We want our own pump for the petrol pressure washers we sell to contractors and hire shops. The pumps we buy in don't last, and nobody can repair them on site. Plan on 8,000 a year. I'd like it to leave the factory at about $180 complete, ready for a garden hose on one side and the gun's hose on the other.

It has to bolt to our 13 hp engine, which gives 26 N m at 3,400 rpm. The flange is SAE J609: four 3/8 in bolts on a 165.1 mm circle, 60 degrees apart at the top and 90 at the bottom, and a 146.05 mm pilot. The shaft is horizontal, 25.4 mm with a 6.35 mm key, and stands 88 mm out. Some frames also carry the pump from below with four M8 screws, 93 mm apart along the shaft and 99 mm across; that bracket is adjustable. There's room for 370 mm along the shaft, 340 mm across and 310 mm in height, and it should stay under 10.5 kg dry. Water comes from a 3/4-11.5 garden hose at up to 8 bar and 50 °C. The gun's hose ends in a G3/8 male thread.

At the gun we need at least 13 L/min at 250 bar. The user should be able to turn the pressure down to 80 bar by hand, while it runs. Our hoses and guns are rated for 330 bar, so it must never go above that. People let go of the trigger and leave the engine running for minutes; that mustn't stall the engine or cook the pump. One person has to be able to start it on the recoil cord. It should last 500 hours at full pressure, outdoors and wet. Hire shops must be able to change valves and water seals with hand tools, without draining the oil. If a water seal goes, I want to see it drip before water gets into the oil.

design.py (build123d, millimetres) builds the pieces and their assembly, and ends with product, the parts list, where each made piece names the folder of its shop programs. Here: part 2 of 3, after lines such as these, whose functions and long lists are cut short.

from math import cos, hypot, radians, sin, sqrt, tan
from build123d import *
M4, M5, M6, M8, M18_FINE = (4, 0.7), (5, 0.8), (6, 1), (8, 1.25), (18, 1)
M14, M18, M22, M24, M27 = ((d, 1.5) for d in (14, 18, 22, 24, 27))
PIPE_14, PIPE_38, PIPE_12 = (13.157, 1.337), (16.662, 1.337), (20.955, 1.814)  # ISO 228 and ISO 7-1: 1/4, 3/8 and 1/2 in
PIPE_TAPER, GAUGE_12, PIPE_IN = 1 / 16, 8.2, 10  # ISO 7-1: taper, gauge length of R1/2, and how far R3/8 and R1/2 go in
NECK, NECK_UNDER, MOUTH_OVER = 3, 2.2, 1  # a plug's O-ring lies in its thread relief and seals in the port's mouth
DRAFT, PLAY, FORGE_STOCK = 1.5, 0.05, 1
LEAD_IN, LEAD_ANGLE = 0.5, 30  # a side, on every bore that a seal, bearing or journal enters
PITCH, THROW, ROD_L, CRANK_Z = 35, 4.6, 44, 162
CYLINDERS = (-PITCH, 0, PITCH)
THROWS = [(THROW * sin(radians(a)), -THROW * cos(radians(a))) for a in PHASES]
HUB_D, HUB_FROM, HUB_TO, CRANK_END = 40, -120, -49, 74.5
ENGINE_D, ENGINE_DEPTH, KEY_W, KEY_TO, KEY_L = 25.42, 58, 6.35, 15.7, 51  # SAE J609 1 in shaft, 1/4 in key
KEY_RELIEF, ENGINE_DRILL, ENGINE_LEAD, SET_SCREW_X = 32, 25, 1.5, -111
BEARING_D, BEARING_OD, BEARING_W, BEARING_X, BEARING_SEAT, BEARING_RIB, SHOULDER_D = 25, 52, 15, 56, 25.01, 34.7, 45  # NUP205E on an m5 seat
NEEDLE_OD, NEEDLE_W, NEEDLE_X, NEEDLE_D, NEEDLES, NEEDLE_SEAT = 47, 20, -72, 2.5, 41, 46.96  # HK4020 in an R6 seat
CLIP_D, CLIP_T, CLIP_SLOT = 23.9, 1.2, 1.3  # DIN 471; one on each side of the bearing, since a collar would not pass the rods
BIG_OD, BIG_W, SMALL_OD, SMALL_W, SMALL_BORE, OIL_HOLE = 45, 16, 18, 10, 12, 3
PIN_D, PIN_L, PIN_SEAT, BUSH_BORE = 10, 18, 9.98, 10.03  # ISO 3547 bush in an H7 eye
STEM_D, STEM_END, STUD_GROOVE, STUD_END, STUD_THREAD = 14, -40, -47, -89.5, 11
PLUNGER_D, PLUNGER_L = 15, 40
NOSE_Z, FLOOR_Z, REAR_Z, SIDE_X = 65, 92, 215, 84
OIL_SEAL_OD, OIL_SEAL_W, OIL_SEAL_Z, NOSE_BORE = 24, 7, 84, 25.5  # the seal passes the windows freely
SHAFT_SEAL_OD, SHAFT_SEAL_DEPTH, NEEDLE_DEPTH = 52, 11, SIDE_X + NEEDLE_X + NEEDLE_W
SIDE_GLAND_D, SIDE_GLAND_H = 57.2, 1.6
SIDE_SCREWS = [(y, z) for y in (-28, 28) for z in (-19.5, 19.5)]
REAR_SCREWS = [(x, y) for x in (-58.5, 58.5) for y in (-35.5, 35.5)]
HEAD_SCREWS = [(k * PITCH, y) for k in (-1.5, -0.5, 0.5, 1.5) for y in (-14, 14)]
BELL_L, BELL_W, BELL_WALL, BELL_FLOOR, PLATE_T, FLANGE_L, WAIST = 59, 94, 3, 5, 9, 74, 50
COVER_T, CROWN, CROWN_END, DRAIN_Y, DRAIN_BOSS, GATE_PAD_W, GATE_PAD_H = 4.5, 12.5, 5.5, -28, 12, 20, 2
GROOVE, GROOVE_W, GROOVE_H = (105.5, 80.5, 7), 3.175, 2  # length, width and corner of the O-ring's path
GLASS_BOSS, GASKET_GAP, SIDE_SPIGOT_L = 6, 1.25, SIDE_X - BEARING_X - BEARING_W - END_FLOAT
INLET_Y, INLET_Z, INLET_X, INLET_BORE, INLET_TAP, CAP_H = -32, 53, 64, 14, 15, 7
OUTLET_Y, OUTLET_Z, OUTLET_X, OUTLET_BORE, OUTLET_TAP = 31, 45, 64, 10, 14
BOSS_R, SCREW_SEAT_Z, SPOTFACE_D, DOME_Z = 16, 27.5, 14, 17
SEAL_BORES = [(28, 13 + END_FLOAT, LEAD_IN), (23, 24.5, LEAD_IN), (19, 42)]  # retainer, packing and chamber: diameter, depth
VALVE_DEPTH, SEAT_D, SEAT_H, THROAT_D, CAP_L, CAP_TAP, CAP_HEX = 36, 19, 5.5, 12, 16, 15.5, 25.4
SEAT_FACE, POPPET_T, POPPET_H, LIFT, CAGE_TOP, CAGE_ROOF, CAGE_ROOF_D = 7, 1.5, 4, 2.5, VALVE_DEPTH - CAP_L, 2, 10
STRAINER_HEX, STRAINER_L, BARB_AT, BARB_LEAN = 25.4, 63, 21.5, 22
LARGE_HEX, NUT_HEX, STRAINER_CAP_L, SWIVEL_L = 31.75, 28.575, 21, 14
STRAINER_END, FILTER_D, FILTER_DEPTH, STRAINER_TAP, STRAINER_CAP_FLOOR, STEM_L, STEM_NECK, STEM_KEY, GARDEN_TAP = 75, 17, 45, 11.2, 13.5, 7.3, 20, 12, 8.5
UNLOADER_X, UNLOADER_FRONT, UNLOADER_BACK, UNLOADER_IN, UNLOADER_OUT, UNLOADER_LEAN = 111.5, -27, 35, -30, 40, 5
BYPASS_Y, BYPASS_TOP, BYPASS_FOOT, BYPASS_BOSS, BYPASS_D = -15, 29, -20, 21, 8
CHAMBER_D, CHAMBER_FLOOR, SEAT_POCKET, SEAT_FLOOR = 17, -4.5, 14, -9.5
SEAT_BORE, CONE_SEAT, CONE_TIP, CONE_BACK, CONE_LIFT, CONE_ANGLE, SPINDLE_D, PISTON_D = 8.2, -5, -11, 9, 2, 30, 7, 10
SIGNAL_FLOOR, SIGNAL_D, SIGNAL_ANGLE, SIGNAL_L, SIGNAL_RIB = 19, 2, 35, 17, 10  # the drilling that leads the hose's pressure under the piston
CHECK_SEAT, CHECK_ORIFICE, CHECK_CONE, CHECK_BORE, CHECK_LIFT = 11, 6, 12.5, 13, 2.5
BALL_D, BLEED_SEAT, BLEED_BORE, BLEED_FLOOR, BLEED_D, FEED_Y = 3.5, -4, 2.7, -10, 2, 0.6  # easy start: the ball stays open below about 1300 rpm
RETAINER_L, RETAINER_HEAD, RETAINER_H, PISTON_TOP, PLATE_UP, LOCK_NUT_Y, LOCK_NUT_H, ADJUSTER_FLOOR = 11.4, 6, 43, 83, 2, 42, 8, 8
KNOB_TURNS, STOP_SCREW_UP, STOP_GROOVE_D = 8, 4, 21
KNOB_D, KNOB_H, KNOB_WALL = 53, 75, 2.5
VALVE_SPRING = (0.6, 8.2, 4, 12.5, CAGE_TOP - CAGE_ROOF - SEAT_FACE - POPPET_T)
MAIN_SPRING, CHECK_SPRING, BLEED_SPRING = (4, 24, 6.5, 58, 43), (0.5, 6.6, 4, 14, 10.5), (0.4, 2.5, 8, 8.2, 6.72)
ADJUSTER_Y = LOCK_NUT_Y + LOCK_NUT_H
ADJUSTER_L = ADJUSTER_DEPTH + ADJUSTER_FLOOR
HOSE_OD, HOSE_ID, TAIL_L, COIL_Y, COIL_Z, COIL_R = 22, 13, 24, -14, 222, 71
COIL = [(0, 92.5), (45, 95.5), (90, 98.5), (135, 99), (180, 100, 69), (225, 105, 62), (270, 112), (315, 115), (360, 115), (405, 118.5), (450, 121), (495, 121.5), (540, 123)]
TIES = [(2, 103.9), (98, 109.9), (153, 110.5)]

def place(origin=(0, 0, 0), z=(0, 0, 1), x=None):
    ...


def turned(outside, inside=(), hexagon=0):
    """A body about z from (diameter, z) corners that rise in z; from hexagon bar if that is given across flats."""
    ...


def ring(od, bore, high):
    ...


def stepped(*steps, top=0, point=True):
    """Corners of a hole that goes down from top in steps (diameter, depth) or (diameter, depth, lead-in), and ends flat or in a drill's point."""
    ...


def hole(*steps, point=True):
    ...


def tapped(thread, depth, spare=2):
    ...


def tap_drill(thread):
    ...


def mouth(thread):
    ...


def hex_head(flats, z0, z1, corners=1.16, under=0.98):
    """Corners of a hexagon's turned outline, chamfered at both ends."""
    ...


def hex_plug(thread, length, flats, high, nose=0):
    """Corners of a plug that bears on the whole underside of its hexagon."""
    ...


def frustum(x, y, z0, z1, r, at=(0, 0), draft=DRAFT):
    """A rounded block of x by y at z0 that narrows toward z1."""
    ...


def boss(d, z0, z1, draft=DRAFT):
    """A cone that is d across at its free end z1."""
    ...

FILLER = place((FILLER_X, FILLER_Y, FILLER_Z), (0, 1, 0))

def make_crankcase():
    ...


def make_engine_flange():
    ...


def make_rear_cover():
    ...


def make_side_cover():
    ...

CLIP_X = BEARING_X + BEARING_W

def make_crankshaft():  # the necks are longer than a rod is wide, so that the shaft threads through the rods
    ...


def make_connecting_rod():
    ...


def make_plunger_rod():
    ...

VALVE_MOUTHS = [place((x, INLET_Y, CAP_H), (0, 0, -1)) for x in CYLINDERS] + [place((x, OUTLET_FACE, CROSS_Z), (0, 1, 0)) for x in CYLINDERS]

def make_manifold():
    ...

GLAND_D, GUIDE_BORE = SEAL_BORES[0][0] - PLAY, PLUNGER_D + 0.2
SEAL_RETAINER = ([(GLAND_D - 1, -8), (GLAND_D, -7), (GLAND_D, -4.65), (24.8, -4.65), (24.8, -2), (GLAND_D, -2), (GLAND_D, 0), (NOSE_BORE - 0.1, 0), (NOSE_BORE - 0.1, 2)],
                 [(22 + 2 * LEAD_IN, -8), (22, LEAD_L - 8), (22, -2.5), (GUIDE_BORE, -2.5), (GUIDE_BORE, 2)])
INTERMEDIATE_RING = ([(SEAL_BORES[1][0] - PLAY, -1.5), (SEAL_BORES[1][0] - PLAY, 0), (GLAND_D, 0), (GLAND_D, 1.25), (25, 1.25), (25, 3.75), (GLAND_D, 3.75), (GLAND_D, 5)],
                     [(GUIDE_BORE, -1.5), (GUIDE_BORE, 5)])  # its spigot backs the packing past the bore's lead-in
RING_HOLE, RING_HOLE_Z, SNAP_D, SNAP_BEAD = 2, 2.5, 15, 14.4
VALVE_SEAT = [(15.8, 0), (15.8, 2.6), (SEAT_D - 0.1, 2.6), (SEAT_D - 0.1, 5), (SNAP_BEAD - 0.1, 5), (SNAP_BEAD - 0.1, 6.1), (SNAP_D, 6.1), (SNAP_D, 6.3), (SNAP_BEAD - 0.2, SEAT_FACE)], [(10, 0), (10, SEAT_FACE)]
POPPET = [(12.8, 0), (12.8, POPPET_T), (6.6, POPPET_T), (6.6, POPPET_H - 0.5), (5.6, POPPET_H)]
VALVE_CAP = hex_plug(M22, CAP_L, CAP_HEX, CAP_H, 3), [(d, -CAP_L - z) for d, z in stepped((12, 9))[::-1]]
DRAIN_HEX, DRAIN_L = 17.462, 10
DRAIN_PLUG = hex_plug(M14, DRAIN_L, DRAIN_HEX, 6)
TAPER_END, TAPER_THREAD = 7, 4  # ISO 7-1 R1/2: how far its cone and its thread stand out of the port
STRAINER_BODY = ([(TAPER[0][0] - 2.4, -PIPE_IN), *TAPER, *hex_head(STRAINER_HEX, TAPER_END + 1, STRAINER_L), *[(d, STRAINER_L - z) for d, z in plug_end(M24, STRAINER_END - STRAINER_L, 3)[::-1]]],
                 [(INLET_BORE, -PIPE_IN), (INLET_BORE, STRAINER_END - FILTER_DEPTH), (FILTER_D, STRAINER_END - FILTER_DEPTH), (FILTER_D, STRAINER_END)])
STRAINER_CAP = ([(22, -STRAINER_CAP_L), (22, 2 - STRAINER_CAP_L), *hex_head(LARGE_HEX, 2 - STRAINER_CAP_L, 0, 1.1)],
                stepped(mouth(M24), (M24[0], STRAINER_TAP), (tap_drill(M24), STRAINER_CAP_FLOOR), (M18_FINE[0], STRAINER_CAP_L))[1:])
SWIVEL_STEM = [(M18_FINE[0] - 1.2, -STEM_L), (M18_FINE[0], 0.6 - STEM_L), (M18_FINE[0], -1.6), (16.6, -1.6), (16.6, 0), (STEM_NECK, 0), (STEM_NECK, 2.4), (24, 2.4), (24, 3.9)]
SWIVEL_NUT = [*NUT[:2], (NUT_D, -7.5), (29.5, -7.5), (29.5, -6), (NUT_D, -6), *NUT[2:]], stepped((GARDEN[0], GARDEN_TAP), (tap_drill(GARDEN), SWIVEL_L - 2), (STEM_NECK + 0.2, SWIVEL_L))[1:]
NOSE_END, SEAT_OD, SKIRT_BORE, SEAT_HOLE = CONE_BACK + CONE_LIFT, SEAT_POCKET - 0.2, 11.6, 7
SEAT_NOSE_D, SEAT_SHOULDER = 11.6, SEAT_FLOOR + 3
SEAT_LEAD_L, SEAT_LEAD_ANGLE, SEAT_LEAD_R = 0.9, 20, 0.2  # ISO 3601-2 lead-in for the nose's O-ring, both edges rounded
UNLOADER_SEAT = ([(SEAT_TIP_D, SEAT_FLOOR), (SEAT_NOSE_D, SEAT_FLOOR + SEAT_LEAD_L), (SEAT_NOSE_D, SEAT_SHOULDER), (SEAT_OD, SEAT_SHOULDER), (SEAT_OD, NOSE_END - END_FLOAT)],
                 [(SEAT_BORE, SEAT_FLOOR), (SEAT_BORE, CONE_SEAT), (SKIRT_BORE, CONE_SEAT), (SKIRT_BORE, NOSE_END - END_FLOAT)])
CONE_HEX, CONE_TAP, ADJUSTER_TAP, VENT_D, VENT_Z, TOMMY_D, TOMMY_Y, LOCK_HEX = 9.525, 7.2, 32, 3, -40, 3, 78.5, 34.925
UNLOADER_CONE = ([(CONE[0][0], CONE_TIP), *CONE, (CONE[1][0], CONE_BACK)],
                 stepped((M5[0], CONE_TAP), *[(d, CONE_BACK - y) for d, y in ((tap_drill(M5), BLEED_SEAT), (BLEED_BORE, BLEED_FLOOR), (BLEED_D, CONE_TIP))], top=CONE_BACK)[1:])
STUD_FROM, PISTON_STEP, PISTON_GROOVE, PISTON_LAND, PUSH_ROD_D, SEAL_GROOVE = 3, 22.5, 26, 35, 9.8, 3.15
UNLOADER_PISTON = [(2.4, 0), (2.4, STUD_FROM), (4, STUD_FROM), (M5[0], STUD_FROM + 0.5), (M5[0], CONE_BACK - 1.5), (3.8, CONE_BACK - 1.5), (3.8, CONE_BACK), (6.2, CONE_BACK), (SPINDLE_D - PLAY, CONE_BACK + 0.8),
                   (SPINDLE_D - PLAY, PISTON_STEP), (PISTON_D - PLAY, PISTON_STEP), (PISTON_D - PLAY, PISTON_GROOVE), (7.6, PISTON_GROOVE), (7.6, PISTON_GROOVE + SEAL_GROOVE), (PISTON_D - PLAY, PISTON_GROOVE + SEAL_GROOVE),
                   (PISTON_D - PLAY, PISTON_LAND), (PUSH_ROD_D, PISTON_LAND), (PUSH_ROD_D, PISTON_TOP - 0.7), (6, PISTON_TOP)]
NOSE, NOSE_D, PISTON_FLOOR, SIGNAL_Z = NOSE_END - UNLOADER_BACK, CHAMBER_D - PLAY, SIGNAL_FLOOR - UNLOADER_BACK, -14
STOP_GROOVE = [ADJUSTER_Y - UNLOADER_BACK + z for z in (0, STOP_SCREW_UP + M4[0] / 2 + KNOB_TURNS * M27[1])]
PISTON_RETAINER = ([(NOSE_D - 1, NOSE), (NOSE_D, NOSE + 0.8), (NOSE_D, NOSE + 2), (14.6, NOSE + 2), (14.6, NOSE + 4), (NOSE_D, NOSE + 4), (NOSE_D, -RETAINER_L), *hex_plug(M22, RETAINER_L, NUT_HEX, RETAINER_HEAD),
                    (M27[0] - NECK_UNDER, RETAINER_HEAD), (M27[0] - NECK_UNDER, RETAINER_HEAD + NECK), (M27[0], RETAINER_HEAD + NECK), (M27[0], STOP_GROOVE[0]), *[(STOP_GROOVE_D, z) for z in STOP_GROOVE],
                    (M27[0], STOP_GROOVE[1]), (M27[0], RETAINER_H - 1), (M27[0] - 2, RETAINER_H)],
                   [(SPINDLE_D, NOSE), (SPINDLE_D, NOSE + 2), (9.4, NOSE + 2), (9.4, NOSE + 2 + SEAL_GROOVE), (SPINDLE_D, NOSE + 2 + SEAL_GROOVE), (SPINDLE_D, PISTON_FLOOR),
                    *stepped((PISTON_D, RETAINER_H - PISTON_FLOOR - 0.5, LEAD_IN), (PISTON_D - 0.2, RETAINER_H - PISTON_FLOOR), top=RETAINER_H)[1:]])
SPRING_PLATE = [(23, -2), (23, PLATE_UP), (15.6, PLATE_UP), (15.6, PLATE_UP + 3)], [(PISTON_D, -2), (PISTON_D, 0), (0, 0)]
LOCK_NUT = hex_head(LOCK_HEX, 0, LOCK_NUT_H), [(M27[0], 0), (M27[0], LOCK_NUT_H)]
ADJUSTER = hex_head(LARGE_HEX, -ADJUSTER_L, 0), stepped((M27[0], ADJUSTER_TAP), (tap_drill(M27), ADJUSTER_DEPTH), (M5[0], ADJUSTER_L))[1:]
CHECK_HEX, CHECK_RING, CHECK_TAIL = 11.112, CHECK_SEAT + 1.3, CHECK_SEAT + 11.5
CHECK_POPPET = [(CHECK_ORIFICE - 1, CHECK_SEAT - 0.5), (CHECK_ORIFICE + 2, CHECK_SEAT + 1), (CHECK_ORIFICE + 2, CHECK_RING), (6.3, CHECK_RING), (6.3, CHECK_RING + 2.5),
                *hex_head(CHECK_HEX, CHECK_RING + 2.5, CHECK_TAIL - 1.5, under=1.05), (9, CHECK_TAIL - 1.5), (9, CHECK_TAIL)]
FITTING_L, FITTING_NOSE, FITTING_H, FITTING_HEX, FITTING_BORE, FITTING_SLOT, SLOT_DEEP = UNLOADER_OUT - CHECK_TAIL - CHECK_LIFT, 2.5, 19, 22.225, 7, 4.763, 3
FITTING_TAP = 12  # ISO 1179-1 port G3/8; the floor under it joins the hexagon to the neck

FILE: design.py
POCKET_END = CHECK_TAIL + CHECK_SPRING[4] - UNLOADER_OUT
OUTLET_FITTING = (hex_plug(M18, FITTING_L, FITTING_HEX, FITTING_H, FITTING_NOSE),
                  [(FITTING_BORE, -FITTING_L), (FITTING_BORE, POCKET_END), *stepped(*tapped(PIPE_38, FITTING_TAP), (5.5, FITTING_H - POCKET_END), top=FITTING_H)[1:]])


def make_seal_retainer():
    return turned(*SEAL_RETAINER)


def make_intermediate_ring():
    with BuildPart() as guide:
        add(turned(*INTERMEDIATE_RING))
        add(place((0, -GLAND_D / 2, RING_HOLE_Z), (0, -1, 0)) * hole((RING_HOLE, 8)), mode=Mode.SUBTRACT)
    return guide.part


def make_valve_seat():
    return turned(*VALVE_SEAT)


def make_poppet():
    return turned(POPPET)


def cage_room():
    """The cage's inside: the bead that snaps over the seat's barb, the poppet's guide, and the stop that the spring stands round."""
    roof, stop = CAGE_TOP - CAGE_ROOF, SEAT_FACE + POPPET_H + LIFT
    return turned([(SNAP_D + 0.1, 5), (SNAP_BEAD, 5.5), (SNAP_BEAD, 5.8), (SNAP_D + 0.1, 6.15), (SNAP_D + 0.1, SEAT_FACE + 0.2), (13.4, SEAT_FACE + 0.2), (13.1, roof)], [(0, stop), (3, stop), (3.4, roof)])


def make_valve_cage():
    with BuildPart() as cage:
        add(turned([(18.6, 5), (18.4, SEAT_FACE + 0.2)]))
        add(boss(CAGE_ROOF_D, CAGE_TOP - CAGE_ROOF, CAGE_TOP, 3))  # the spring's seat; four windows round it let the pressure into the cap's hollow
        add(turned([(3, SEAT_FACE + POPPET_H + LIFT), (3.4, CAGE_TOP - CAGE_ROOF)]))
        with BuildPart(mode=Mode.PRIVATE) as legs:
            add([frustum(20, 3.2, SEAT_FACE, CAGE_TOP, 0.6), frustum(3.2, 20, SEAT_FACE, CAGE_TOP, 0.6)])
            add(turned([(18.4, SEAT_FACE + 0.2), (17, CAGE_TOP)]), mode=Mode.INTERSECT)
        add(legs.part)
        add(cage_room(), mode=Mode.SUBTRACT)
    return cage.part


def make_valve_cap():
    return turned(*VALVE_CAP, CAP_HEX)


def make_drain_plug():
    return turned(DRAIN_PLUG, hexagon=DRAIN_HEX)


def make_strainer_body():
    with BuildPart() as body:
        add(turned(*STRAINER_BODY, STRAINER_HEX))
        add(place((0, STRAINER_HEX / 2, BARB_AT), (0, 1, 0)) * hole((PIPE_14[0], STRAINER_HEX / 2), point=False), mode=Mode.SUBTRACT)
    return body.part


def make_strainer_cap():
    return turned(*STRAINER_CAP, LARGE_HEX)


def make_swivel_stem():
    with BuildPart() as stem:
        add(turned(SWIVEL_STEM))
        with BuildSketch():  # the waterway takes a hexagon key
            RegularPolygon(STEM_KEY / 2, 6, major_radius=False)
        extrude(amount=STEM_L, both=True, mode=Mode.SUBTRACT)
    return stem.part


def make_swivel_nut():
    return turned(*SWIVEL_NUT, NUT_HEX)


SIGNAL_WAY = Vector(sin(radians(SIGNAL_ANGLE)), -cos(radians(SIGNAL_ANGLE)), 0)
SIGNAL = place((tap_drill(M22) / 2, SIGNAL_FLOOR, 0), -SIGNAL_WAY, (0, 0, 1))


def unloader_forging(stock=FORGE_STOCK + 0.3):
    # the dies part on the barrel's axis
    back, left, right = UNLOADER_BACK + stock, UNLOADER_IN - stock, UNLOADER_OUT + stock
    with BuildPart() as body:
        add(place(z=(0, 1, 0)) * turned([(0, UNLOADER_FRONT - 0.4), (14, UNLOADER_FRONT), (23, BYPASS_Y - 7), (23, BYPASS_Y + 1), (30, CHAMBER_FLOOR - 2), (30, back - 0.3), (0, back + 0.5)]))
        add(place(z=(1, 0, 0)) * turned([(0, left - 0.4), (25, left + 0.3), (25, right - 0.3), (0, right + 0.4)]))
        add(SIGNAL * turned([(SIGNAL_RIB, -SIGNAL_L), (SIGNAL_RIB, 0)]))
        root = BYPASS_BOSS + 2 * BYPASS_TOP * tan(radians(2.5))
        add(Pos(0, BYPASS_Y) * turned([(BYPASS_BOSS - 3, BYPASS_FOOT), (BYPASS_BOSS - 0.5, BYPASS_FOOT + 1.5), (BYPASS_BOSS, BYPASS_FOOT + 3), (root, 0), (BYPASS_BOSS, BYPASS_TOP + stock)]))
    return body.part


# The body's four ports: mouth, thread, length tapped, and then the steps of the bore
PORTS = {"+Y": ((0, UNLOADER_BACK, 0), M22, 13.7, mouth(M22), (tap_drill(M22), UNLOADER_BACK - SIGNAL_FLOOR), (CHAMBER_D, UNLOADER_BACK - CHAMBER_FLOOR, LEAD_IN),
                (SEAT_POCKET, UNLOADER_BACK - SEAT_FLOOR, LEAD_IN), (BYPASS_D + 1.5, UNLOADER_BACK - BYPASS_Y + 5)),
         "+X": ((UNLOADER_OUT, 0, 0), M18, FITTING_L, mouth(M18), (tap_drill(M18), FITTING_L + 2.5), (CHECK_BORE, UNLOADER_OUT - CHECK_SEAT - (CHECK_CONE - CHECK_ORIFICE) / 2), (CHECK_ORIFICE, UNLOADER_OUT - 2)),
         "-X": ((UNLOADER_IN, 0, 0), PIPE_38, OUTLET_TAP, (tap_drill(PIPE_38), OUTLET_TAP + 2.5), (BYPASS_D, -UNLOADER_IN - 2)),
         "+Z": ((0, BYPASS_Y, BYPASS_TOP), PIPE_38, OUTLET_TAP, (tap_drill(PIPE_38), OUTLET_TAP + 2.5), (BYPASS_D - 1, BYPASS_TOP))}
PORT_PLACES = {way: place(port[0], [float(way[0] + "1") * (way[1] == a) for a in "XYZ"]) for way, port in PORTS.items()}


def make_unloader_body():
    with BuildPart() as body:
        add(unloader_forging())
        add(Solid.make_box(UNLOADER_OUT - UNLOADER_IN, 100, 60, Plane((UNLOADER_IN, UNLOADER_BACK - 100, BYPASS_TOP - 60))), mode=Mode.INTERSECT)
        add([PORT_PLACES[way] * hole(*sorted([(size[0], length), *steps], reverse=True), point=False) for way, (at, size, length, *steps) in PORTS.items()], mode=Mode.SUBTRACT)
        add(place((CHECK_SEAT, 0, 0), (1, 0, 0)) * turned([(d, (d - CHECK_ORIFICE) / 2) for d in (CHECK_ORIFICE - 1, CHECK_CONE + 0.2)]), mode=Mode.SUBTRACT)  # the check valve's seat
        add(SIGNAL * Pos(0, 0, 3) * hole((SIGNAL_D, SIGNAL_L + 3)), mode=Mode.SUBTRACT)
    return body.part


def make_unloader_seat():
    with BuildPart() as seat:
        add(turned(*UNLOADER_SEAT))
        fillet(seat.faces().filter_by(GeomType.CONE).edges().filter_by(GeomType.CIRCLE), SEAT_LEAD_R)
        Cylinder(SEAT_HOLE / 2, 2 * SEAT_OD, rotation=(0, 90, 0), mode=Mode.SUBTRACT)
    return seat.part


def make_unloader_cone():
    with BuildPart() as cone:
        add(turned(*UNLOADER_CONE, CONE_HEX))
        with Locations((0, 0, FEED_Y)):  # feeds the easy start
            Cylinder(BLEED_D / 2, 2 * CONE_HEX, rotation=(90, 0, 0), mode=Mode.SUBTRACT)
    return cone.part


def make_unloader_piston():
    with BuildPart() as piston:
        add(turned(UNLOADER_PISTON))
        with Locations((0, 0, TOMMY_Y)):  # a pin in here holds it while the cone is tightened
            Cylinder(TOMMY_D / 2, 2 * PISTON_D, rotation=(90, 0, 0), mode=Mode.SUBTRACT)
    return piston.part

def make_piston_retainer():
    with BuildPart() as retainer:
        add(turned(*PISTON_RETAINER, NUT_HEX))
        add(place((0, NOSE_D / 2, SIGNAL_Z), (0, 1, 0)) * hole((SIGNAL_D, 5)), mode=Mode.SUBTRACT)
    return retainer.part


def make_check_poppet():
    return turned(CHECK_POPPET, hexagon=CHECK_HEX)


def make_spring_plate():
    return turned(*SPRING_PLATE)


def make_lock_nut():
    with BuildPart() as nut:
        add(turned(*LOCK_NUT, LOCK_HEX))
        add(place((0, -LOCK_HEX / 2, LOCK_NUT_H / 2), (0, -1, 0)) * hole((M4[0], 8)), mode=Mode.SUBTRACT)
    return nut.part


def make_adjuster():
    with BuildPart() as adjuster:
        add(turned(*ADJUSTER, LARGE_HEX))
        add(place((0, LARGE_HEX / 2, VENT_Z), (0, 1, 0)) * hole((VENT_D, 6)), mode=Mode.SUBTRACT)  # vents the spring's pocket
        add(place((0, LARGE_HEX / 2, -STOP_SCREW_UP), (0, 1, 0)) * hole((M4[0], 8)), mode=Mode.SUBTRACT)
    return adjuster.part


def make_outlet_fitting():
    with BuildPart() as fitting:
        add(turned(*OUTLET_FITTING, FITTING_HEX))
        with Locations((0, 0, -FITTING_L)):  # water passes the poppet here while it lies on its stop
            Box(FITTING_HEX, FITTING_SLOT, 2 * SLOT_DEEP, mode=Mode.SUBTRACT)
    return fitting.part


def lobed(less):
    """The knob's eight-lobed body, less a wall."""
    with BuildPart() as body:
        for z, r in ((-KNOB_H, KNOB_D / 2 - less), (KNOB_WALL - less, KNOB_D / 2 - 3 - less)):
            with BuildSketch(Plane.XY.offset(z)):
                with BuildLine():
                    for k in range(16):
                        ThreePointArc(*[Vector(r + 1.2 * (-1) ** k * (j == 1), 0).rotate(Axis.Z, 22.5 * (k + (j - 1) / 2)) for j in range(3)])
                make_face()
        loft(ruled=True)
    return body.part


def make_knob():
    down = Plane((0, 0, 0), (1, 0, 0), (0, 0, -1))
    with BuildPart() as knob:
        add(lobed(0))
        add(lobed(KNOB_WALL), mode=Mode.SUBTRACT)
        with BuildSketch(down):  # socket for the adjuster's hexagon
            RegularPolygon(LARGE_HEX / 2 + 1.9, 6, major_radius=False)
        extrude(amount=10, taper=0.5)
        with BuildSketch(down):
            RegularPolygon(LARGE_HEX / 2 + 0.1, 6, major_radius=False)
        extrude(amount=10, taper=-0.5, mode=Mode.SUBTRACT)
        Cylinder(2.75, 3 * KNOB_WALL, mode=Mode.SUBTRACT)
    return knob.part


def make_spring(wire, outside, coils, free, fitted):
    return ring(outside, outside - 2 * wire, fitted)


# ---------------------------------------------------------------- bought parts
def o_ring(bore, cord):
    return Torus((bore + cord) / 2, cord / 2)


def backup_ring(bore, od):
    with BuildPart() as backup:
        add(ring(od, bore, 1))
        with Locations((od / 2, 0)):
            Box(od / 2, 0.3, 4, mode=Mode.SUBTRACT)
    return backup.part


def cover_o_ring():
    with BuildPart() as seal:
        with BuildSketch(mode=Mode.PRIVATE) as path:
            RectangleRounded(*GROOVE)
        with BuildSketch(Plane((GROOVE[0] / 2, 0, 0), z_dir=(0, 1, 0))):
            Circle(1.25)
        sweep(path=path.wire())
    return seal.part


def screw(d, length, head, high, key=0):
    """A socket head screw, or a domed one with a hexagon socket or, without a key, a cross recess."""
    with BuildPart() as part:
        add(turned([(0.8 * d, -length), (d, 0.1 * d - length), (d, 0), (head, 0), *([(head, 0.9 * high), (0.9 * head, high)] if high == d else [(head, 0.45 * high), (0.85 * head, 0.8 * high), (0.6 * head, high)])]))
        with BuildSketch(Plane.XY.offset(high)):
            if key:
                RegularPolygon(key / 2, 6, major_radius=False)
            else:
                Rectangle(d, d / 5)
                Rectangle(d / 5, d)
        extrude(amount=-0.55 * high, mode=Mode.SUBTRACT)
    return part.part


def socket_plug(corners, key, depth):
    with BuildPart() as plug:
        add(turned(corners))
        with BuildSketch(Plane.XY.offset(corners[-1][1])):
            RegularPolygon(key / 2, 6, major_radius=False)
        extrude(amount=-depth, mode=Mode.SUBTRACT)
    return plug.part


def lip_seal(d, od, w):
    """As sold: its rim is 0.2 over the seat and its lip 0.5 under the shaft."""
    h = od - d
    return turned([(od - 0.07 * h, 0), (od + 0.2, 0.1 * w), (od + 0.2, w)], [(d + 0.25 * h, 0), (d + 0.2 * h, 0.3 * w), (d - 0.5, 0.72 * w), (d + 0.3 * h, 0.95 * w), (d + 0.42 * h, 0.9 * w), (d + 0.42 * h, 0.3 * w), (d + 0.72 * h, 0.3 * w), (d + 0.72 * h, w)])


def u_cup(d, od, w):
    h = od - d
    return turned([(od, 0), (od, 0.4 * w), (od + 0.5, 0.85 * w), (od - 0.1 * h, w)], [(d, 0), (d, 0.4 * w), (d - 0.5, 0.85 * w), (d + 0.1 * h, w), (d + 0.3 * h, w), (d + 0.5 * h, 0.55 * w), (d + 0.7 * h, w)])


def v_packing(d, od, w):
    return turned([(od, 0), (od, 0.4 * w), (od + 0.5, 0.85 * w), (od - 0.4, w)], [(d, 0), (d, 0.4 * w), (d - 0.5, 0.85 * w), (d + 0.4, w), (d + 0.8, w), ((d + od) / 2, w + 0.4 - (od - d) / 4), (od - 0.8, w)])


def head_ring(d, od):
    """Its ridge stands 0.3 into the packing's V and spreads the lips."""
    return turned([(od - 0.2, 0), (od - 0.2, 3)], [(d + 0.4, 0), (d + 0.4, 3.1), (d + 3.2, 4.5), (od - 3.2, 4.5)])


def small_end_bush():
    with BuildPart() as bush:
        end = SMALL_W / 2
        add(turned([(SMALL_BORE - 0.4, -end), (SMALL_BORE, 0.6 - end), (SMALL_BORE, end - 0.6), (SMALL_BORE - 0.4, end)], [(BUSH_BORE, -end), (BUSH_BORE, end)]))
        add(place((SMALL_BORE / 2, 0, 0), (1, 0, 0)) * hole((OIL_HOLE, 3)), mode=Mode.SUBTRACT)
    return bush.part


def needle_cup():
    with BuildPart() as cup:
        Cylinder(NEEDLE_OD / 2, NEEDLE_W)
        fillet(cup.edges().filter_by(GeomType.CIRCLE), 0.8)
        Cylinder(NEEDLE_OD / 2 - 1, NEEDLE_W - 2, mode=Mode.SUBTRACT)
        Cylinder(HUB_D / 2 + 0.2 * NEEDLE_D, NEEDLE_W, mode=Mode.SUBTRACT)
    return Pos(0, 0, NEEDLE_W / 2) * cup.part


def needles():
    middle, room = (HUB_D + NEEDLE_D) / 2, NEEDLE_W - 2
    with BuildPart() as part:
        Cylinder(middle + 0.25 * NEEDLE_D, room - 0.2)  # the cage
        Cylinder(middle - 0.2 * NEEDLE_D, room, mode=Mode.SUBTRACT)
        with PolarLocations(middle, NEEDLES):
            Cylinder(NEEDLE_D / 2 - 0.01, room - 0.4 * NEEDLE_D - 0.6)
    return Pos(0, 0, NEEDLE_W / 2) * part.part


def circlip():
    with BuildPart() as clip:
        with BuildSketch():
            with Locations((0, 0.6)):
                Circle(CLIP_D / 2 + 2.4)
            with Locations((0, -CLIP_D / 2 - 1)):
                RectangleRounded(12.2, 5.5, 1)
            Circle(CLIP_D / 2, mode=Mode.SUBTRACT)
            Rectangle(4.2, CLIP_D, align=(Align.CENTER, Align.MAX), mode=Mode.SUBTRACT)
            with Locations((-4.1, -13.7), (4.1, -13.7)):
                Circle(1, mode=Mode.SUBTRACT)
        extrude(amount=CLIP_T)
    return clip.part


def sight_glass():
    with BuildPart() as glass:
        add(turned([(PIPE_12[0], -8.5), (PIPE_12[0], 0), (26, 0), (26, 1.5)], [(15, -8.5), (15, 1.5)]))
        add(turned(hex_head(22, 1.5, 5.5), [(15, 1.5), (15, 3), (0, 3)], 22))
    return glass.part


def dipstick():
    with BuildPart() as stick:
        add(turned([(4, -68), (5, -11), (PIPE_38[0], -11), (PIPE_38[0], 0), (28, 0), (28, 11), (24, 13)]))
        with Locations((0, 0, 8)), PolarLocations(15, 10):
            Cylinder(2.5, 12, mode=Mode.SUBTRACT)
    return stick.part


def cone_filter():
    with BuildPart() as cone:
        add(turned([(5, -35), (FILTER_D - 0.6, 0), (22, 0), (22, STRAINER_CAP_FLOOR + STRAINER_L - STRAINER_END)], [(0, -34), (4, -34), (FILTER_D - 2, 0), (FILTER_D - 2, STRAINER_CAP_FLOOR + STRAINER_L - STRAINER_END)]))
        with Locations((0, 0, -15)):  # windows for the mesh
            Box(20, 4, 24, mode=Mode.SUBTRACT)
            Box(4, 20, 24, mode=Mode.SUBTRACT)
    return cone.part


def hose_barb(thread, length, bore, flats, high):
    barbs = [c for k in range(4) for c in ((HOSE_ID + 1.3, high + 6 + 4.5 * k), (HOSE_ID - 0.2, high + 10.5 + 4.5 * k))]
    return turned([(thread[0] - 1.6, -length), (thread[0], 0.8 - length), (thread[0], 0), *hex_head(flats, 0, high), (HOSE_ID, high), (HOSE_ID, high + 6), *barbs], [(bore, -length), (bore, high + TAIL_L)], flats)


def worm_clamp():
    r = HOSE_OD / 2
    with BuildPart() as clamp:
        add(Pos(0, 0, -4.5) * ring(HOSE_OD + 1, HOSE_OD - 0.4, 9))
        with Locations((0, -r - 1)):
            Box(11, 2.2, 10.5)
        add(place((0, -r - 4, 0), (1, 0, 0)) * turned([(7, -5.5), (8.5, -4.5), (8.5, 5.5), (5, 5.5), (5, 7), *hex_head(7, 7, 11.5)]))
        with Locations((11.5, -r - 4)):
            Box(3, 9, 1.2, mode=Mode.SUBTRACT)
        with PolarLocations(r + 0.8, 6, 165, 75):  # the worm's slots in the band
            Box(1.2, 1.2, 5, mode=Mode.SUBTRACT)
    return clamp.part


def thermal_cap():
    with BuildPart() as cap:
        add(turned([(17, 16.5), (17, 32), (15, 33)], [(13.1, 16.5), (13.1, 27), (0, 27)]))
        add(place((0, 0, 28.3), (0.1, 1, 0)) * turned([(6, 7), (6, 15), (7.5, 15), (6, 21)], [(0, 9), (3.5, 9), (3.5, 21)]))
    return cap.part


def relief_valve():
    """Drawn shut; it spills through the holes round its barrel."""
    with BuildPart() as valve:
        add(turned([(14.8, -12), (PIPE_38[0], -11), (PIPE_38[0], 0), *hex_head(24, 0, 10), (22, 10), (22, 47), (20, 48)], hexagon=24))
        with Locations((0, 0, 16)):
            Cylinder(2.5, 30, rotation=(90, 0, 0), mode=Mode.SUBTRACT)
            Cylinder(2.5, 30, rotation=(0, 90, 0), mode=Mode.SUBTRACT)
    return valve.part


def coil_point(angle, x, r=COIL_R):
    return Vector(x, COIL_Y - r * cos(radians(angle)), COIL_Z + r * sin(radians(angle)))


BARB_WAY = Vector(0, -sin(radians(BARB_LEAN)), cos(radians(BARB_LEAN)))
INLET_BARB = place(Vector(INLET_X + BARB_AT, INLET_Y, INLET_Z) + BARB_WAY * STRAINER_HEX / 2, BARB_WAY, (1, 0, 0))
UNLOADER = Pos(UNLOADER_X, OUTLET_Y, OUTLET_Z) * Rot(UNLOADER_LEAN, 0, 0)
BYPASS_BARB = UNLOADER * Pos(0, BYPASS_Y, BYPASS_TOP + 6)
NIPPLE_L = UNLOADER_X + UNLOADER_IN - OUTLET_X + 2 * PIPE_IN
BARB_HEADS = 7.5, 8.5


def hose_path():
    first, last = ([(barb * Pos(0, 0, high + k * TAIL_L / 3)).position for k in range(4)] for barb, high in zip((INLET_BARB, BYPASS_BARB), BARB_HEADS))
    return Edge.make_spline([*first, Vector(86.5, -67, 140), Vector(89, -79.5, 182), *[coil_point(*c) for c in COIL], Vector(121.5, 53.5, 185), Vector(118, 33.5, 155), Vector(113, 14, 130), *last[::-1]], [BARB_WAY, -Plane(BYPASS_BARB).z_dir])


def bypass_hose():
    path = hose_path()
    with BuildPart() as hose:
        with BuildSketch(Plane(path @ 0, z_dir=path % 0)):
            Circle(HOSE_OD / 2)
            Circle(HOSE_ID / 2, mode=Mode.SUBTRACT)
        sweep(path=Wire([path.trim(k / 12, (k + 1) / 12) for k in range(12)]))
    return hose.part


def cable_tie(head_angle):
    with BuildPart() as tie:
        with BuildSketch():
            SlotOverall(2 * HOSE_OD + 2.9, HOSE_OD + 2.4)
            SlotOverall(2 * HOSE_OD + 0.3, HOSE_OD - 0.2, mode=Mode.SUBTRACT)
        extrude(amount=2.4, both=True)
        with Locations(Pos(-HOSE_OD / 2) * Rot(0, 0, head_angle) * Pos(-HOSE_OD / 2 - 3.4)):
            Box(5.6, 8, 7.9)
            with Locations((-3.5, 0)):  # the cut end of the strap
                Box(3, 1.3, 4.8)
    return tie.part


if __name__ == "__main__":
    side = lambda x: place((x, 0, CRANK_Z), (1, 0, 0), (0, 1, 0))
    up = lambda z: Pos(0, 0, z)
    flip = Rot(180, 0, 0)
    journals = [Vector(x, y, CRANK_Z + z) for x, (y, z) in zip(CYLINDERS, THROWS)]
    pins = [Vector(j.X, 0, j.Z - sqrt(ROD_L**2 - j.Y**2)) for j in journals]
    rods = [place(j, (1, 0, 0), (j - p).cross(Vector(1, 0, 0))) for j, p in zip(journals, pins)]
    plungers = [Pos(p) for p in pins]
    glands = [Pos(x, 0, NOSE_Z) for x in CYLINDERS]
    valves = [m * up(-VALVE_DEPTH) for m in VALVE_MOUTHS]
    inlet = place((INLET_X, INLET_Y, INLET_Z), (1, 0, 0), BARB_WAY.cross(Vector(1, 0, 0)))
    thermal = place((-INLET_X, INLET_Y, INLET_Z), (-1, 0, 0), (0, 0, -1))
    axis, outlet, spare = UNLOADER * place(z=(0, 1, 0), x=(1, 0, 0)), UNLOADER * place(z=(1, 0, 0), x=(0, 1, 0)), place((-OUTLET_X, OUTLET_Y, OUTLET_Z), (-1, 0, 0))
    nipple, drain = outlet * up(UNLOADER_IN + PIPE_IN - NIPPLE_L / 2), Pos(0, DRAIN_Y, REAR_Z + DRAIN_BOSS)
    lock_screw, stop_screw = axis * place((0, -M27[0] / 2, LOCK_NUT_Y + LOCK_NUT_H / 2), (0, -1, 0)), axis * place((0, -LARGE_HEX / 2, ADJUSTER_Y + STOP_SCREW_UP), (0, -1, 0))
    swivel, ceramic_end, knob_y = STRAINER_L + STRAINER_CAP_L, STEM_END - 1 - PLUNGER_L, ADJUSTER_Y + ADJUSTER_L
    flange_screws = [side(-SIDE_X - BELL_FLOOR) * Pos(at) * flip for at in SIDE_SCREWS]
    rear_screws = [Pos(*at, REAR_Z + COVER_T) for at in REAR_SCREWS]
    head_screws = [Pos(*at, SCREW_SEAT_Z) * flip for at in HEAD_SCREWS]
    ties = [Pos(coil_point(a, x)) * Rot(-a, 0, 0) for a, x in TIES]
    copies = lambda piece, places: [p * piece for p in places]
    assembly = Compound(children=[
        Pos() * make_crankcase(),  # Crankcase-1
        side(-SIDE_X) * make_engine_flange(),  # Engine flange-1
        up(REAR_Z) * make_rear_cover(),  # Rear cover-1
        side(SIDE_X) * make_side_cover(),  # Side cover-1
        drain * make_drain_plug(),  # Drain plug-1
        drain * up(-NECK / 2) * o_ring(11.5, 2),  # Drain O-ring-1
        up(REAR_Z + GROOVE_H / 2) * cover_o_ring(),  # Rear cover O-ring-1
        side(SIDE_X - SIDE_GLAND_H / 2) * o_ring(52, 2),  # Side cover O-ring-1
        side(SIDE_X + GLASS_BOSS) * ring(26, 21, 1.5),  # Sight glass gasket-1
        side(SIDE_X + GLASS_BOSS + GASKET_GAP) * sight_glass(),  # Sight glass-1
        FILLER * ring(22, 17, 1.5),  # Dipstick gasket-1
        FILLER * up(GASKET_GAP) * dipstick(),  # Dipstick-1
        *copies(ring(9.9, 6.1, 1.6), rear_screws),  # Lock washer M6
        *copies(screw(6, 16, 12, 4.6), [p * up(1.6) for p in rear_screws]),  # Rear cover screw
        *copies(screw(8, 20, 13, 8, 6), [p * up(2) for p in flange_screws]),  # Flange screw
        *copies(screw(8, 20, 14, 4.4, 5), [side(SIDE_X + COVER_T) * Pos(at) for at in SIDE_SCREWS]),  # Side cover screw
        side(0) * make_crankshaft(),  # Crankshaft-1
        place((SET_SCREW_X, 0, CRANK_Z + ENGINE_D / 2 + 6)) * socket_plug([(4.8, -6), (6, -5.4), (6, 0)], 3, 2.3),  # Set screw-1
        side(BEARING_X) * ring(BEARING_RIB, BEARING_D, BEARING_W),  # Bearing inner ring-1
        side(BEARING_X) * ring(BEARING_OD, BEARING_RIB + 0.1, BEARING_W),  # Bearing outer ring-1
        *copies(circlip(), [side(BEARING_X - CLIP_T), side(CLIP_X)]),  # Circlip
        side(NEEDLE_X) * needle_cup(),  # Needle bearing cup-1
        side(NEEDLE_X) * needles(),  # Needle bearing rollers-1
        side(SHAFT_SEAL_DEPTH - OIL_SEAL_W - SIDE_X) * lip_seal(HUB_D, SHAFT_SEAL_OD, OIL_SEAL_W),  # Shaft seal-1
        *copies(make_connecting_rod(), rods),  # Connecting rod
        *copies(small_end_bush(), [r * Pos(0, -ROD_L) for r in rods]),  # Small end bush
        *copies(make_plunger_rod(), plungers),  # Plunger rod

        *copies(turned([(PIN_D - 1, 0), (PIN_D, 1), (PIN_D, PIN_L - 0.5), (PIN_D - 1, PIN_L)]), [place(p, (1, 0, 0)) * up(-PIN_L / 2) for p in pins]),  # Wrist pin
        *copies(lip_seal(STEM_D, OIL_SEAL_OD, OIL_SEAL_W), [Pos(x, 0, OIL_SEAL_Z) for x in CYLINDERS]),  # Rod seal
        *copies(ring(20, 8.1, 1), [p * up(STEM_END - 1) for p in plungers]),  # Slinger
        *copies(backup_ring(5.7, 8.1), [p * up(STUD_GROOVE + 2.15) for p in plungers]),  # Plunger backup ring

        *copies(o_ring(5.5, 1.5), [p * up(STUD_GROOVE + 1.1) for p in plungers]),  # Plunger O-ring
        *copies(turned([(PLUNGER_D - 1, 0), (PLUNGER_D, 1.5), (PLUNGER_D, PLUNGER_L)], [(8.1, 0), (8.1, PLUNGER_L)]), [p * up(ceramic_end) for p in plungers]),  # Ceramic plunger
        *copies(ring(12, 8.1, 1), [p * up(ceramic_end - 1) for p in plungers]),  # Plunger washer
        *copies(turned(hex_head(12, 0, 6.5), [(8, 0), (8, 6.5)], 12), [p * up(ceramic_end - 1) * flip for p in plungers]),  # Plunger nut
        Pos() * make_manifold(),  # Manifold-1
        *copies(ring(12.7, 8.1, 2), head_screws + flange_screws),  # Lock washer M8
        *copies(screw(8, 55, 13, 8, 6), [p * up(2) for p in head_screws]),  # Head screw
        *copies(make_seal_retainer(), glands),  # Seal retainer
        *copies(o_ring(24.5, 2), [g * up(-3.3) for g in glands]),  # Retainer O-ring
        *copies(u_cup(PLUNGER_D, 22, 5), [g * up(-2.5) * flip for g in glands]),  # Low-pressure seal
        *copies(make_intermediate_ring(), [g * up(-13) for g in glands]),  # Intermediate ring
        *copies(ring(23, PLUNGER_D + 0.1, 1.5), [g * up(-16) for g in glands]),  # Backing ring
        *copies(v_packing(PLUNGER_D, SEAL_BORES[1][0], 5.5), [g * up(-16) * flip for g in glands]),  # Packing
        *copies(head_ring(PLUNGER_D, SEAL_BORES[1][0]), [g * up(-SEAL_BORES[1][1]) for g in glands]),  # Head ring
        *copies(make_valve_seat(), valves),  # Valve seat
        *copies(o_ring(15.5, 2), [v * up(1.3) for v in valves] + [outlet * up(UNLOADER_OUT - NECK / 2)]),  # Seat O-ring
        *copies(make_poppet(), [v * up(SEAT_FACE) for v in valves]),  # Poppet
        *copies(make_spring(*VALVE_SPRING), [v * up(SEAT_FACE + POPPET_T) for v in valves]),  # Valve spring
        *copies(make_valve_cage(), valves),  # Valve cage
        *copies(make_valve_cap(), VALVE_MOUTHS),  # Valve cap
        *copies(o_ring(19.5, 2), [m * up(-NECK / 2) for m in [*VALVE_MOUTHS, axis * up(UNLOADER_BACK)]]),  # Cap O-ring
        spare * ring(22, 17, 1.5),  # Sealing ring-1
        spare * up(1.5) * relief_valve(),  # Relief valve-1
        thermal * turned([(PIPE_12[0], -10), (PIPE_12[0], 1), (18.5, 2), (18.5, 3.5), *hex_head(22, 3.5, 12.5, 1.1), (15, 12.5), (15, 16.5), (13, 16.5), (13, 27)], hexagon=22),  # Thermal valve-1
        thermal * thermal_cap(),  # Thermal valve cap-1
        inlet * make_strainer_body(),  # Strainer body-1
        inlet * up(STRAINER_END) * cone_filter(),  # Cone filter-1
        inlet * up(STRAINER_L + NECK / 2) * o_ring(21.5, 2),  # Strainer O-ring-1
        inlet * up(STRAINER_L) * Rot(180, 0, -16) * make_strainer_cap(),  # Strainer cap-1
        inlet * up(swivel) * make_swivel_stem(),  # Swivel stem-1
        inlet * up(swivel + 0.3 + SWIVEL_L) * make_swivel_nut(),  # Swivel nut-1
        inlet * up(swivel + 3.9) * ring(25.6, 15.9, 3),  # Hose washer-1
        nipple * turned([(PIPE_38[0], -NIPPLE_L / 2), (PIPE_38[0], -3.5), *hex_head(19, -3.5, 3.5), (PIPE_38[0], 3.5), (PIPE_38[0], NIPPLE_L / 2)], [(8, -NIPPLE_L / 2), (8, NIPPLE_L / 2)], 19),  # Nipple-1
        UNLOADER * make_unloader_body(),  # Unloader body-1
        axis * make_unloader_seat(),  # Unloader seat-1
        axis * up(SEAT_SHOULDER - 1) * o_ring(11.5, 1.5),  # Seat nose O-ring-1
        axis * make_unloader_cone(),  # Unloader cone-1
        axis * up(BLEED_FLOOR) * make_spring(*BLEED_SPRING),  # Bleed spring-1
        axis * up(-BALL_D / 2) * Sphere(BALL_D / 2),  # Bleed ball-1
        axis * make_unloader_piston(),  # Unloader piston-1
        axis * up(NOSE_END + 2) * backup_ring(SPINDLE_D, 9.4),  # Spindle backup ring-1
        axis * up(NOSE_END + 4.1) * o_ring(6.5, 1.5),  # Spindle O-ring-1
        axis * up(PISTON_GROOVE + 1.1) * o_ring(7.5, 1.5),  # Piston O-ring-1
        axis * up(PISTON_GROOVE + SEAL_GROOVE - 1) * backup_ring(7.6, PISTON_D),  # Piston backup ring-1
        axis * up(UNLOADER_BACK) * make_piston_retainer(),  # Piston retainer-1
        axis * up(NOSE_END + 3) * o_ring(14.5, 1.5),  # Cartridge O-ring-1
        axis * up(PISTON_TOP) * make_spring_plate(),  # Spring plate-1
        axis * up(PISTON_TOP + PLATE_UP) * make_spring(*MAIN_SPRING),  # Main spring-1
        axis * up(LOCK_NUT_Y) * make_lock_nut(),  # Lock nut-1
        lock_screw * up(4) * socket_plug([(3.1, -4), (4, -3.5), (4, 0)], 2, 1.5),  # Lock nut screw-1
        axis * up(ADJUSTER_Y) * flip * make_adjuster(),  # Adjuster-1
        stop_screw * screw(4, 5, 7, 4, 3),  # Stop screw-1
        axis * up(knob_y) * make_knob(),  # Knob-1
        axis * up(knob_y + KNOB_WALL) * screw(5, 10, 9.5, 3.7),  # Knob screw-1
        outlet * make_check_poppet(),  # Check poppet-1
        outlet * up(CHECK_RING + 1.25) * o_ring(6, 2.5),  # Check O-ring-1
        outlet * up(CHECK_TAIL) * make_spring(*CHECK_SPRING),  # Check spring-1
        outlet * up(UNLOADER_OUT) * make_outlet_fitting(),  # Outlet fitting-1
        INLET_BARB * hose_barb(PIPE_14, 9, 9, 15, BARB_HEADS[0]),  # Inlet barb-1
        BYPASS_BARB * hose_barb(PIPE_38, 16, 10, 17, BARB_HEADS[1]),  # Bypass barb-1
        Pos() * bypass_hose(),  # Bypass hose-1
        *copies(worm_clamp(), [barb * up(high + 6) for barb, high in zip((INLET_BARB, BYPASS_BARB), BARB_HEADS)]),  # Hose clamp
        ties[0] * cable_tie(55),  # Front cable tie-1
        *copies(cable_tie(0), ties[1:]),  # Cable tie
    ])

    def thread(size, z0, z1, at=Pos(), male=False):
        return {"male": male, "d": size[0], "pitch": size[1], "from": list((at * up(z0)).position), "to": list((at * up(z1)).position)}

    def made(name, material, finish, *threads):
        return {name: {"folder": name.lower().replace(" ", "_"), "material": material, "finish": finish, **({"threads": threads} if threads else {})}}

    def bought(name, what, material, finish, *threads, **more):
        return {name: {"bought": what, "material": material, "finish": finish, **({"threads": threads} if threads else {}), **more}}

    def names(name, *numbers):
        return [f"{name}-{k}" for k in numbers or (1,)]

    def put(what, way=None, travel=40, **more):
        return {"put": what if isinstance(what, list) else [what if what[0] == "@" else what + "-1"], **({"from": list(way), "travel": travel} if way else {}), **more}

    def with_ring(piece, ring, way, travel=40):
        """The O-ring goes into its groove first, and then both go in."""
        return [{"group": piece, "steps": [put([piece]), put([ring], -way)]}, put("@" + piece, way, travel)]

    def joint(name, kind, at, way, on="frame", **more):
        return {"name": name, "type": kind, "on": on, "moves": name, "at": list(at.position), "axis": list(Plane(at).z_dir if way is None else way), **more}

    def spring(copy, at, z, length, first, second):
        return {"copy": copy, "from": [first, list((at * up(z)).position)], "to": [second, list((at * up(z + length)).position)]}

    X, Y, Z, A = Vector(1, 0, 0), Vector(0, 1, 0), Vector(0, 0, 1), Plane(axis).z_dir
    THREE, SIX, FOUR, EIGHT = (1, 2, 3), range(1, 7), range(1, 5), range(1, 9)
    CAST, PAINT, BAR, FORGED, NBR, STAINLESS = "aluminium A380", "#29292b paint", "brass C360", "brass CW617N", "rubber NBR", "stainless steel 303"
    O_RINGS = {"Drain": "11.5x2", "Side cover": "52x2", "Plunger": "5.5x1.5", "Retainer": "24.5x2", "Seat": "15.5x2", "Cap": "19.5x2", "Strainer": "21.5x2",
               "Cartridge": "14.5x1.5", "Seat nose": "11.5x1.5", "Spindle": "6.5x1.5", "Piston": "7.5x1.5", "Check": "6x2.5"}  # 90 Shore A where they hold the pump's pressure
    BACKUPS = {"Plunger": "5.7 x 8.1", "Spindle": "7 x 9.4", "Piston": "7.6 x 10"}
    TRAIN = ("Plunger rod", "Wrist pin", "Slinger", "Plunger backup ring", "Plunger O-ring", "Ceramic plunger", "Plunger washer", "Plunger nut")
    LOCKED = [("Set screw-1", "Crankshaft-1"), ("Unloader cone-1", "Unloader piston-1"), ("Swivel stem-1", "Strainer cap-1"), ("Knob screw-1", "Adjuster-1"), ("Stop screw-1", "Adjuster-1"), *[(f"Plunger nut-{k}", f"Plunger rod-{k}") for k in THREE],
              *[(f"Side cover screw-{k}", "Crankcase-1") for k in FOUR], *[(f"Valve cap-{k}", "Manifold-1") for k in SIX],
              *[(f"{n}-1", "Manifold-1") for n in ("Strainer body", "Thermal valve", "Nipple")], ("Nipple-1", "Unloader body-1"), ("Bypass barb-1", "Unloader body-1"), ("Inlet barb-1", "Strainer body-1")]
    CABLE_TIES = ["Front cable tie-1", "Cable tie-1", "Cable tie-2"]
    VALVE = ("Seat O-ring", "Valve seat", "Poppet", "Valve spring", "Valve cage")
    product = {
        "name": "Triplex plunger pump with unloader", "yearly": 8000, "part_of": "petrol pressure washer", "stands": False, "mounted": ["Engine flange-1"],
        "pieces": {
            **made("Crankcase", CAST, PAINT), **made("Engine flange", CAST, "#3a3a3c paint"), **made("Side cover", CAST, PAINT),
            **made("Rear cover", CAST, PAINT, thread(M14, DRAIN_BOSS - NECK, 0, Pos(0, DRAIN_Y))),
            **made("Drain plug", BAR, "brass", thread(M14, -NECK, -DRAIN_L, male=True)),
            **made("Crankshaft", "case-hardening steel 16MnCr5", "ground steel"), **made("Connecting rod", CAST, "aluminium"),
            **made("Plunger rod", "stainless steel 420", "stainless steel"),
            **made("Manifold", "bronze CW307G", "bronze", *[thread(M22, -NECK, -CAP_TAP, m) for m in VALVE_MOUTHS], thread(PIPE_12, 0, -INLET_TAP, inlet)),
            **made("Seal retainer", BAR, "brass"), **made("Intermediate ring", BAR, "brass"), **made("Valve seat", STAINLESS, "stainless steel"),
            **made("Poppet", "stainless steel 420", "stainless steel"), **made("Valve spring", "stainless steel 304", "stainless steel"),
            **made("Valve cage", "acetal (POM)", "grey plastic"), **made("Valve cap", BAR, "nickel", thread(M22, -NECK, 3 - CAP_L, male=True)),
            **made("Strainer body", BAR, "brass", thread(PIPE_12, TAPER_THREAD, -PIPE_IN, male=True), thread(M24, STRAINER_L + NECK, STRAINER_END - 3, male=True)),
            **made("Strainer cap", BAR, "brass", thread(M24, -NECK, -STRAINER_TAP), thread(M18_FINE, -STRAINER_CAP_FLOOR, -STRAINER_CAP_L)),
            **made("Swivel stem", BAR, "brass", thread(M18_FINE, -1.6, -STEM_L, male=True)), **made("Swivel nut", BAR, "brass"),
            **made("Unloader body", FORGED, "brass", *[thread(PORTS[way][1], -NECK, -PORTS[way][2], PORT_PLACES[way]) for way in ("+Y", "+X")]),
            **made("Unloader seat", "stainless steel 420", "stainless steel"), **made("Check poppet", STAINLESS, "stainless steel"),
            **made("Unloader cone", "stainless steel 420", "stainless steel", thread(M5, CONE_BACK, CONE_BACK - CONE_TAP)), **made("Bleed spring", "stainless steel 304", "stainless steel"),
            **made("Unloader piston", STAINLESS, "stainless steel", thread(M5, CONE_BACK - 1.5, STUD_FROM, male=True)),
            **made("Piston retainer", BAR, "brass", thread(M22, -NECK, -RETAINER_L, male=True), thread(M27, RETAINER_HEAD + NECK, STOP_GROOVE[0], male=True), thread(M27, STOP_GROOVE[1], RETAINER_H, male=True)),
            **made("Spring plate", BAR, "brass"), **made("Main spring", "spring steel", "zinc steel"), **made("Check spring", "stainless steel 304", "stainless steel"),
            **made("Lock nut", BAR, "brass", thread(M27, 0, LOCK_NUT_H)), **made("Adjuster", BAR, "brass", thread(M27, 0, -ADJUSTER_TAP)),
            **made("Knob", "PP", "black plastic"), **made("Outlet fitting", BAR, "brass", thread(M18, -NECK, FITTING_NOSE - FITTING_L, male=True)),
            **{f"{use} O-ring": {"bought": f"ORING {size}", "material": NBR} for use, size in O_RINGS.items()},
            "Flange screw": {"bought": "ISO4762 M8x20"}, "Head screw": {"bought": "ISO4762 M8x55", "finish": "zinc steel"}, "Rear cover screw": {"bought": "ISO7045 M6x16", "finish": "zinc steel"},
            "Side cover screw": {"bought": "ISO7380 M8x20"}, "Set screw": {"bought": "ISO4026 M6x6"}, "Knob screw": {"bought": "ISO7045 M5x10"},
            "Lock nut screw": {"bought": "ISO4026 M4x4"}, **bought("Stop screw", "ISO4762 M4x5", "stainless steel 304", "stainless steel"), **bought("Bleed ball", "BALL 3.5", "stainless steel 420", "stainless steel"),
            **bought("Plunger nut", "small hexagon nut M8, 12 across flats, JIS B 1181", "stainless steel 304", "stainless steel", thread(M8, 0, 6.5)),
            **bought("Small end bush", "wrapped steel-backed bronze bush 10 x 12 x 10 with oil hole, ISO 3547", "steel lined with bronze", "bronze"),
            **bought("Lock washer M6", "spring lock washer M6, DIN 7980, square section, 6.1 x 9.9 x 1.6", "zinc steel", "zinc steel"),
            **bought("Lock washer M8", "spring lock washer M8, DIN 7980, square section, 8.1 x 12.7 x 2", "zinc steel", "zinc steel"),
            **bought("Rear cover O-ring", "O-ring 112 x 2.5, laid in its groove", NBR, "black rubber"),
            **bought("Sight glass", "oil sight glass G1/2, collar 26, hexagon 22", "clear polyamide", "clear", thread(PIPE_12, 0, -8.5, male=True), grams=5),
            **bought("Sight glass gasket", "flat gasket 21 x 26 x 1.5, nitrile", NBR, "black rubber"), **bought("Dipstick gasket", "flat gasket 17 x 22 x 1.5, nitrile", NBR, "black rubber"),
            **bought("Dipstick", "vented oil filler plug with dipstick, 3/8 in", "PA6", "yellow plastic", thread(PIPE_38, 0, -11, male=True)),
            **bought("Bearing inner ring", "cylindrical roller bearing NUP205E, 25 x 52 x 15", "bearing steel 100Cr6", "bright steel", grams=42),
            **bought("Bearing outer ring", "cylindrical roller bearing NUP205E, 25 x 52 x 15", "bearing steel 100Cr6", "bright steel", grams=98),
            **bought("Needle bearing cup", "drawn cup needle bearing HK4020, 40 x 47 x 20", "case-hardened sheet steel", "bright steel"),
            **bought("Needle bearing rollers", "drawn cup needle bearing HK4020, 40 x 47 x 20", "bearing steel 100Cr6", "bright steel"),
            **bought("Circlip", "shaft circlip DIN 471 25 x 1.2, groove 23.9 x 1.3", "spring steel", "blackened steel", flexible=True),
            **bought("Shaft seal", "rotary shaft seal 40 x 52 x 7, type A, nbr", NBR, "black rubber"), **bought("Rod seal", "rod oil seal 14 x 24 x 7, nbr", NBR, "black rubber"),
            **bought("Wrist pin", "hardened dowel pin 10 m6 x 18, steel", "hardened steel, 60 HRC", "ground steel"),
            **bought("Slinger", "half-hard copper washer 8 x 20 x 1", "copper", "copper"), **bought("Plunger washer", "flat sealing ring DIN 7603 8 x 12 x 1, copper, for M8", "copper", "copper"),
            **{f"{use} backup ring": {"bought": f"split back-up ring {size} x 1", "material": "PTFE", "finish": "white plastic", "flexible": True} for use, size in BACKUPS.items()},
            **bought("Backing ring", "back-up ring 15 x 23 x 1.5, glass-filled", "PTFE", "white plastic"), **bought("Head ring", "male adapter ring for V-packing 15 x 23", "acetal (POM)", "black plastic"),
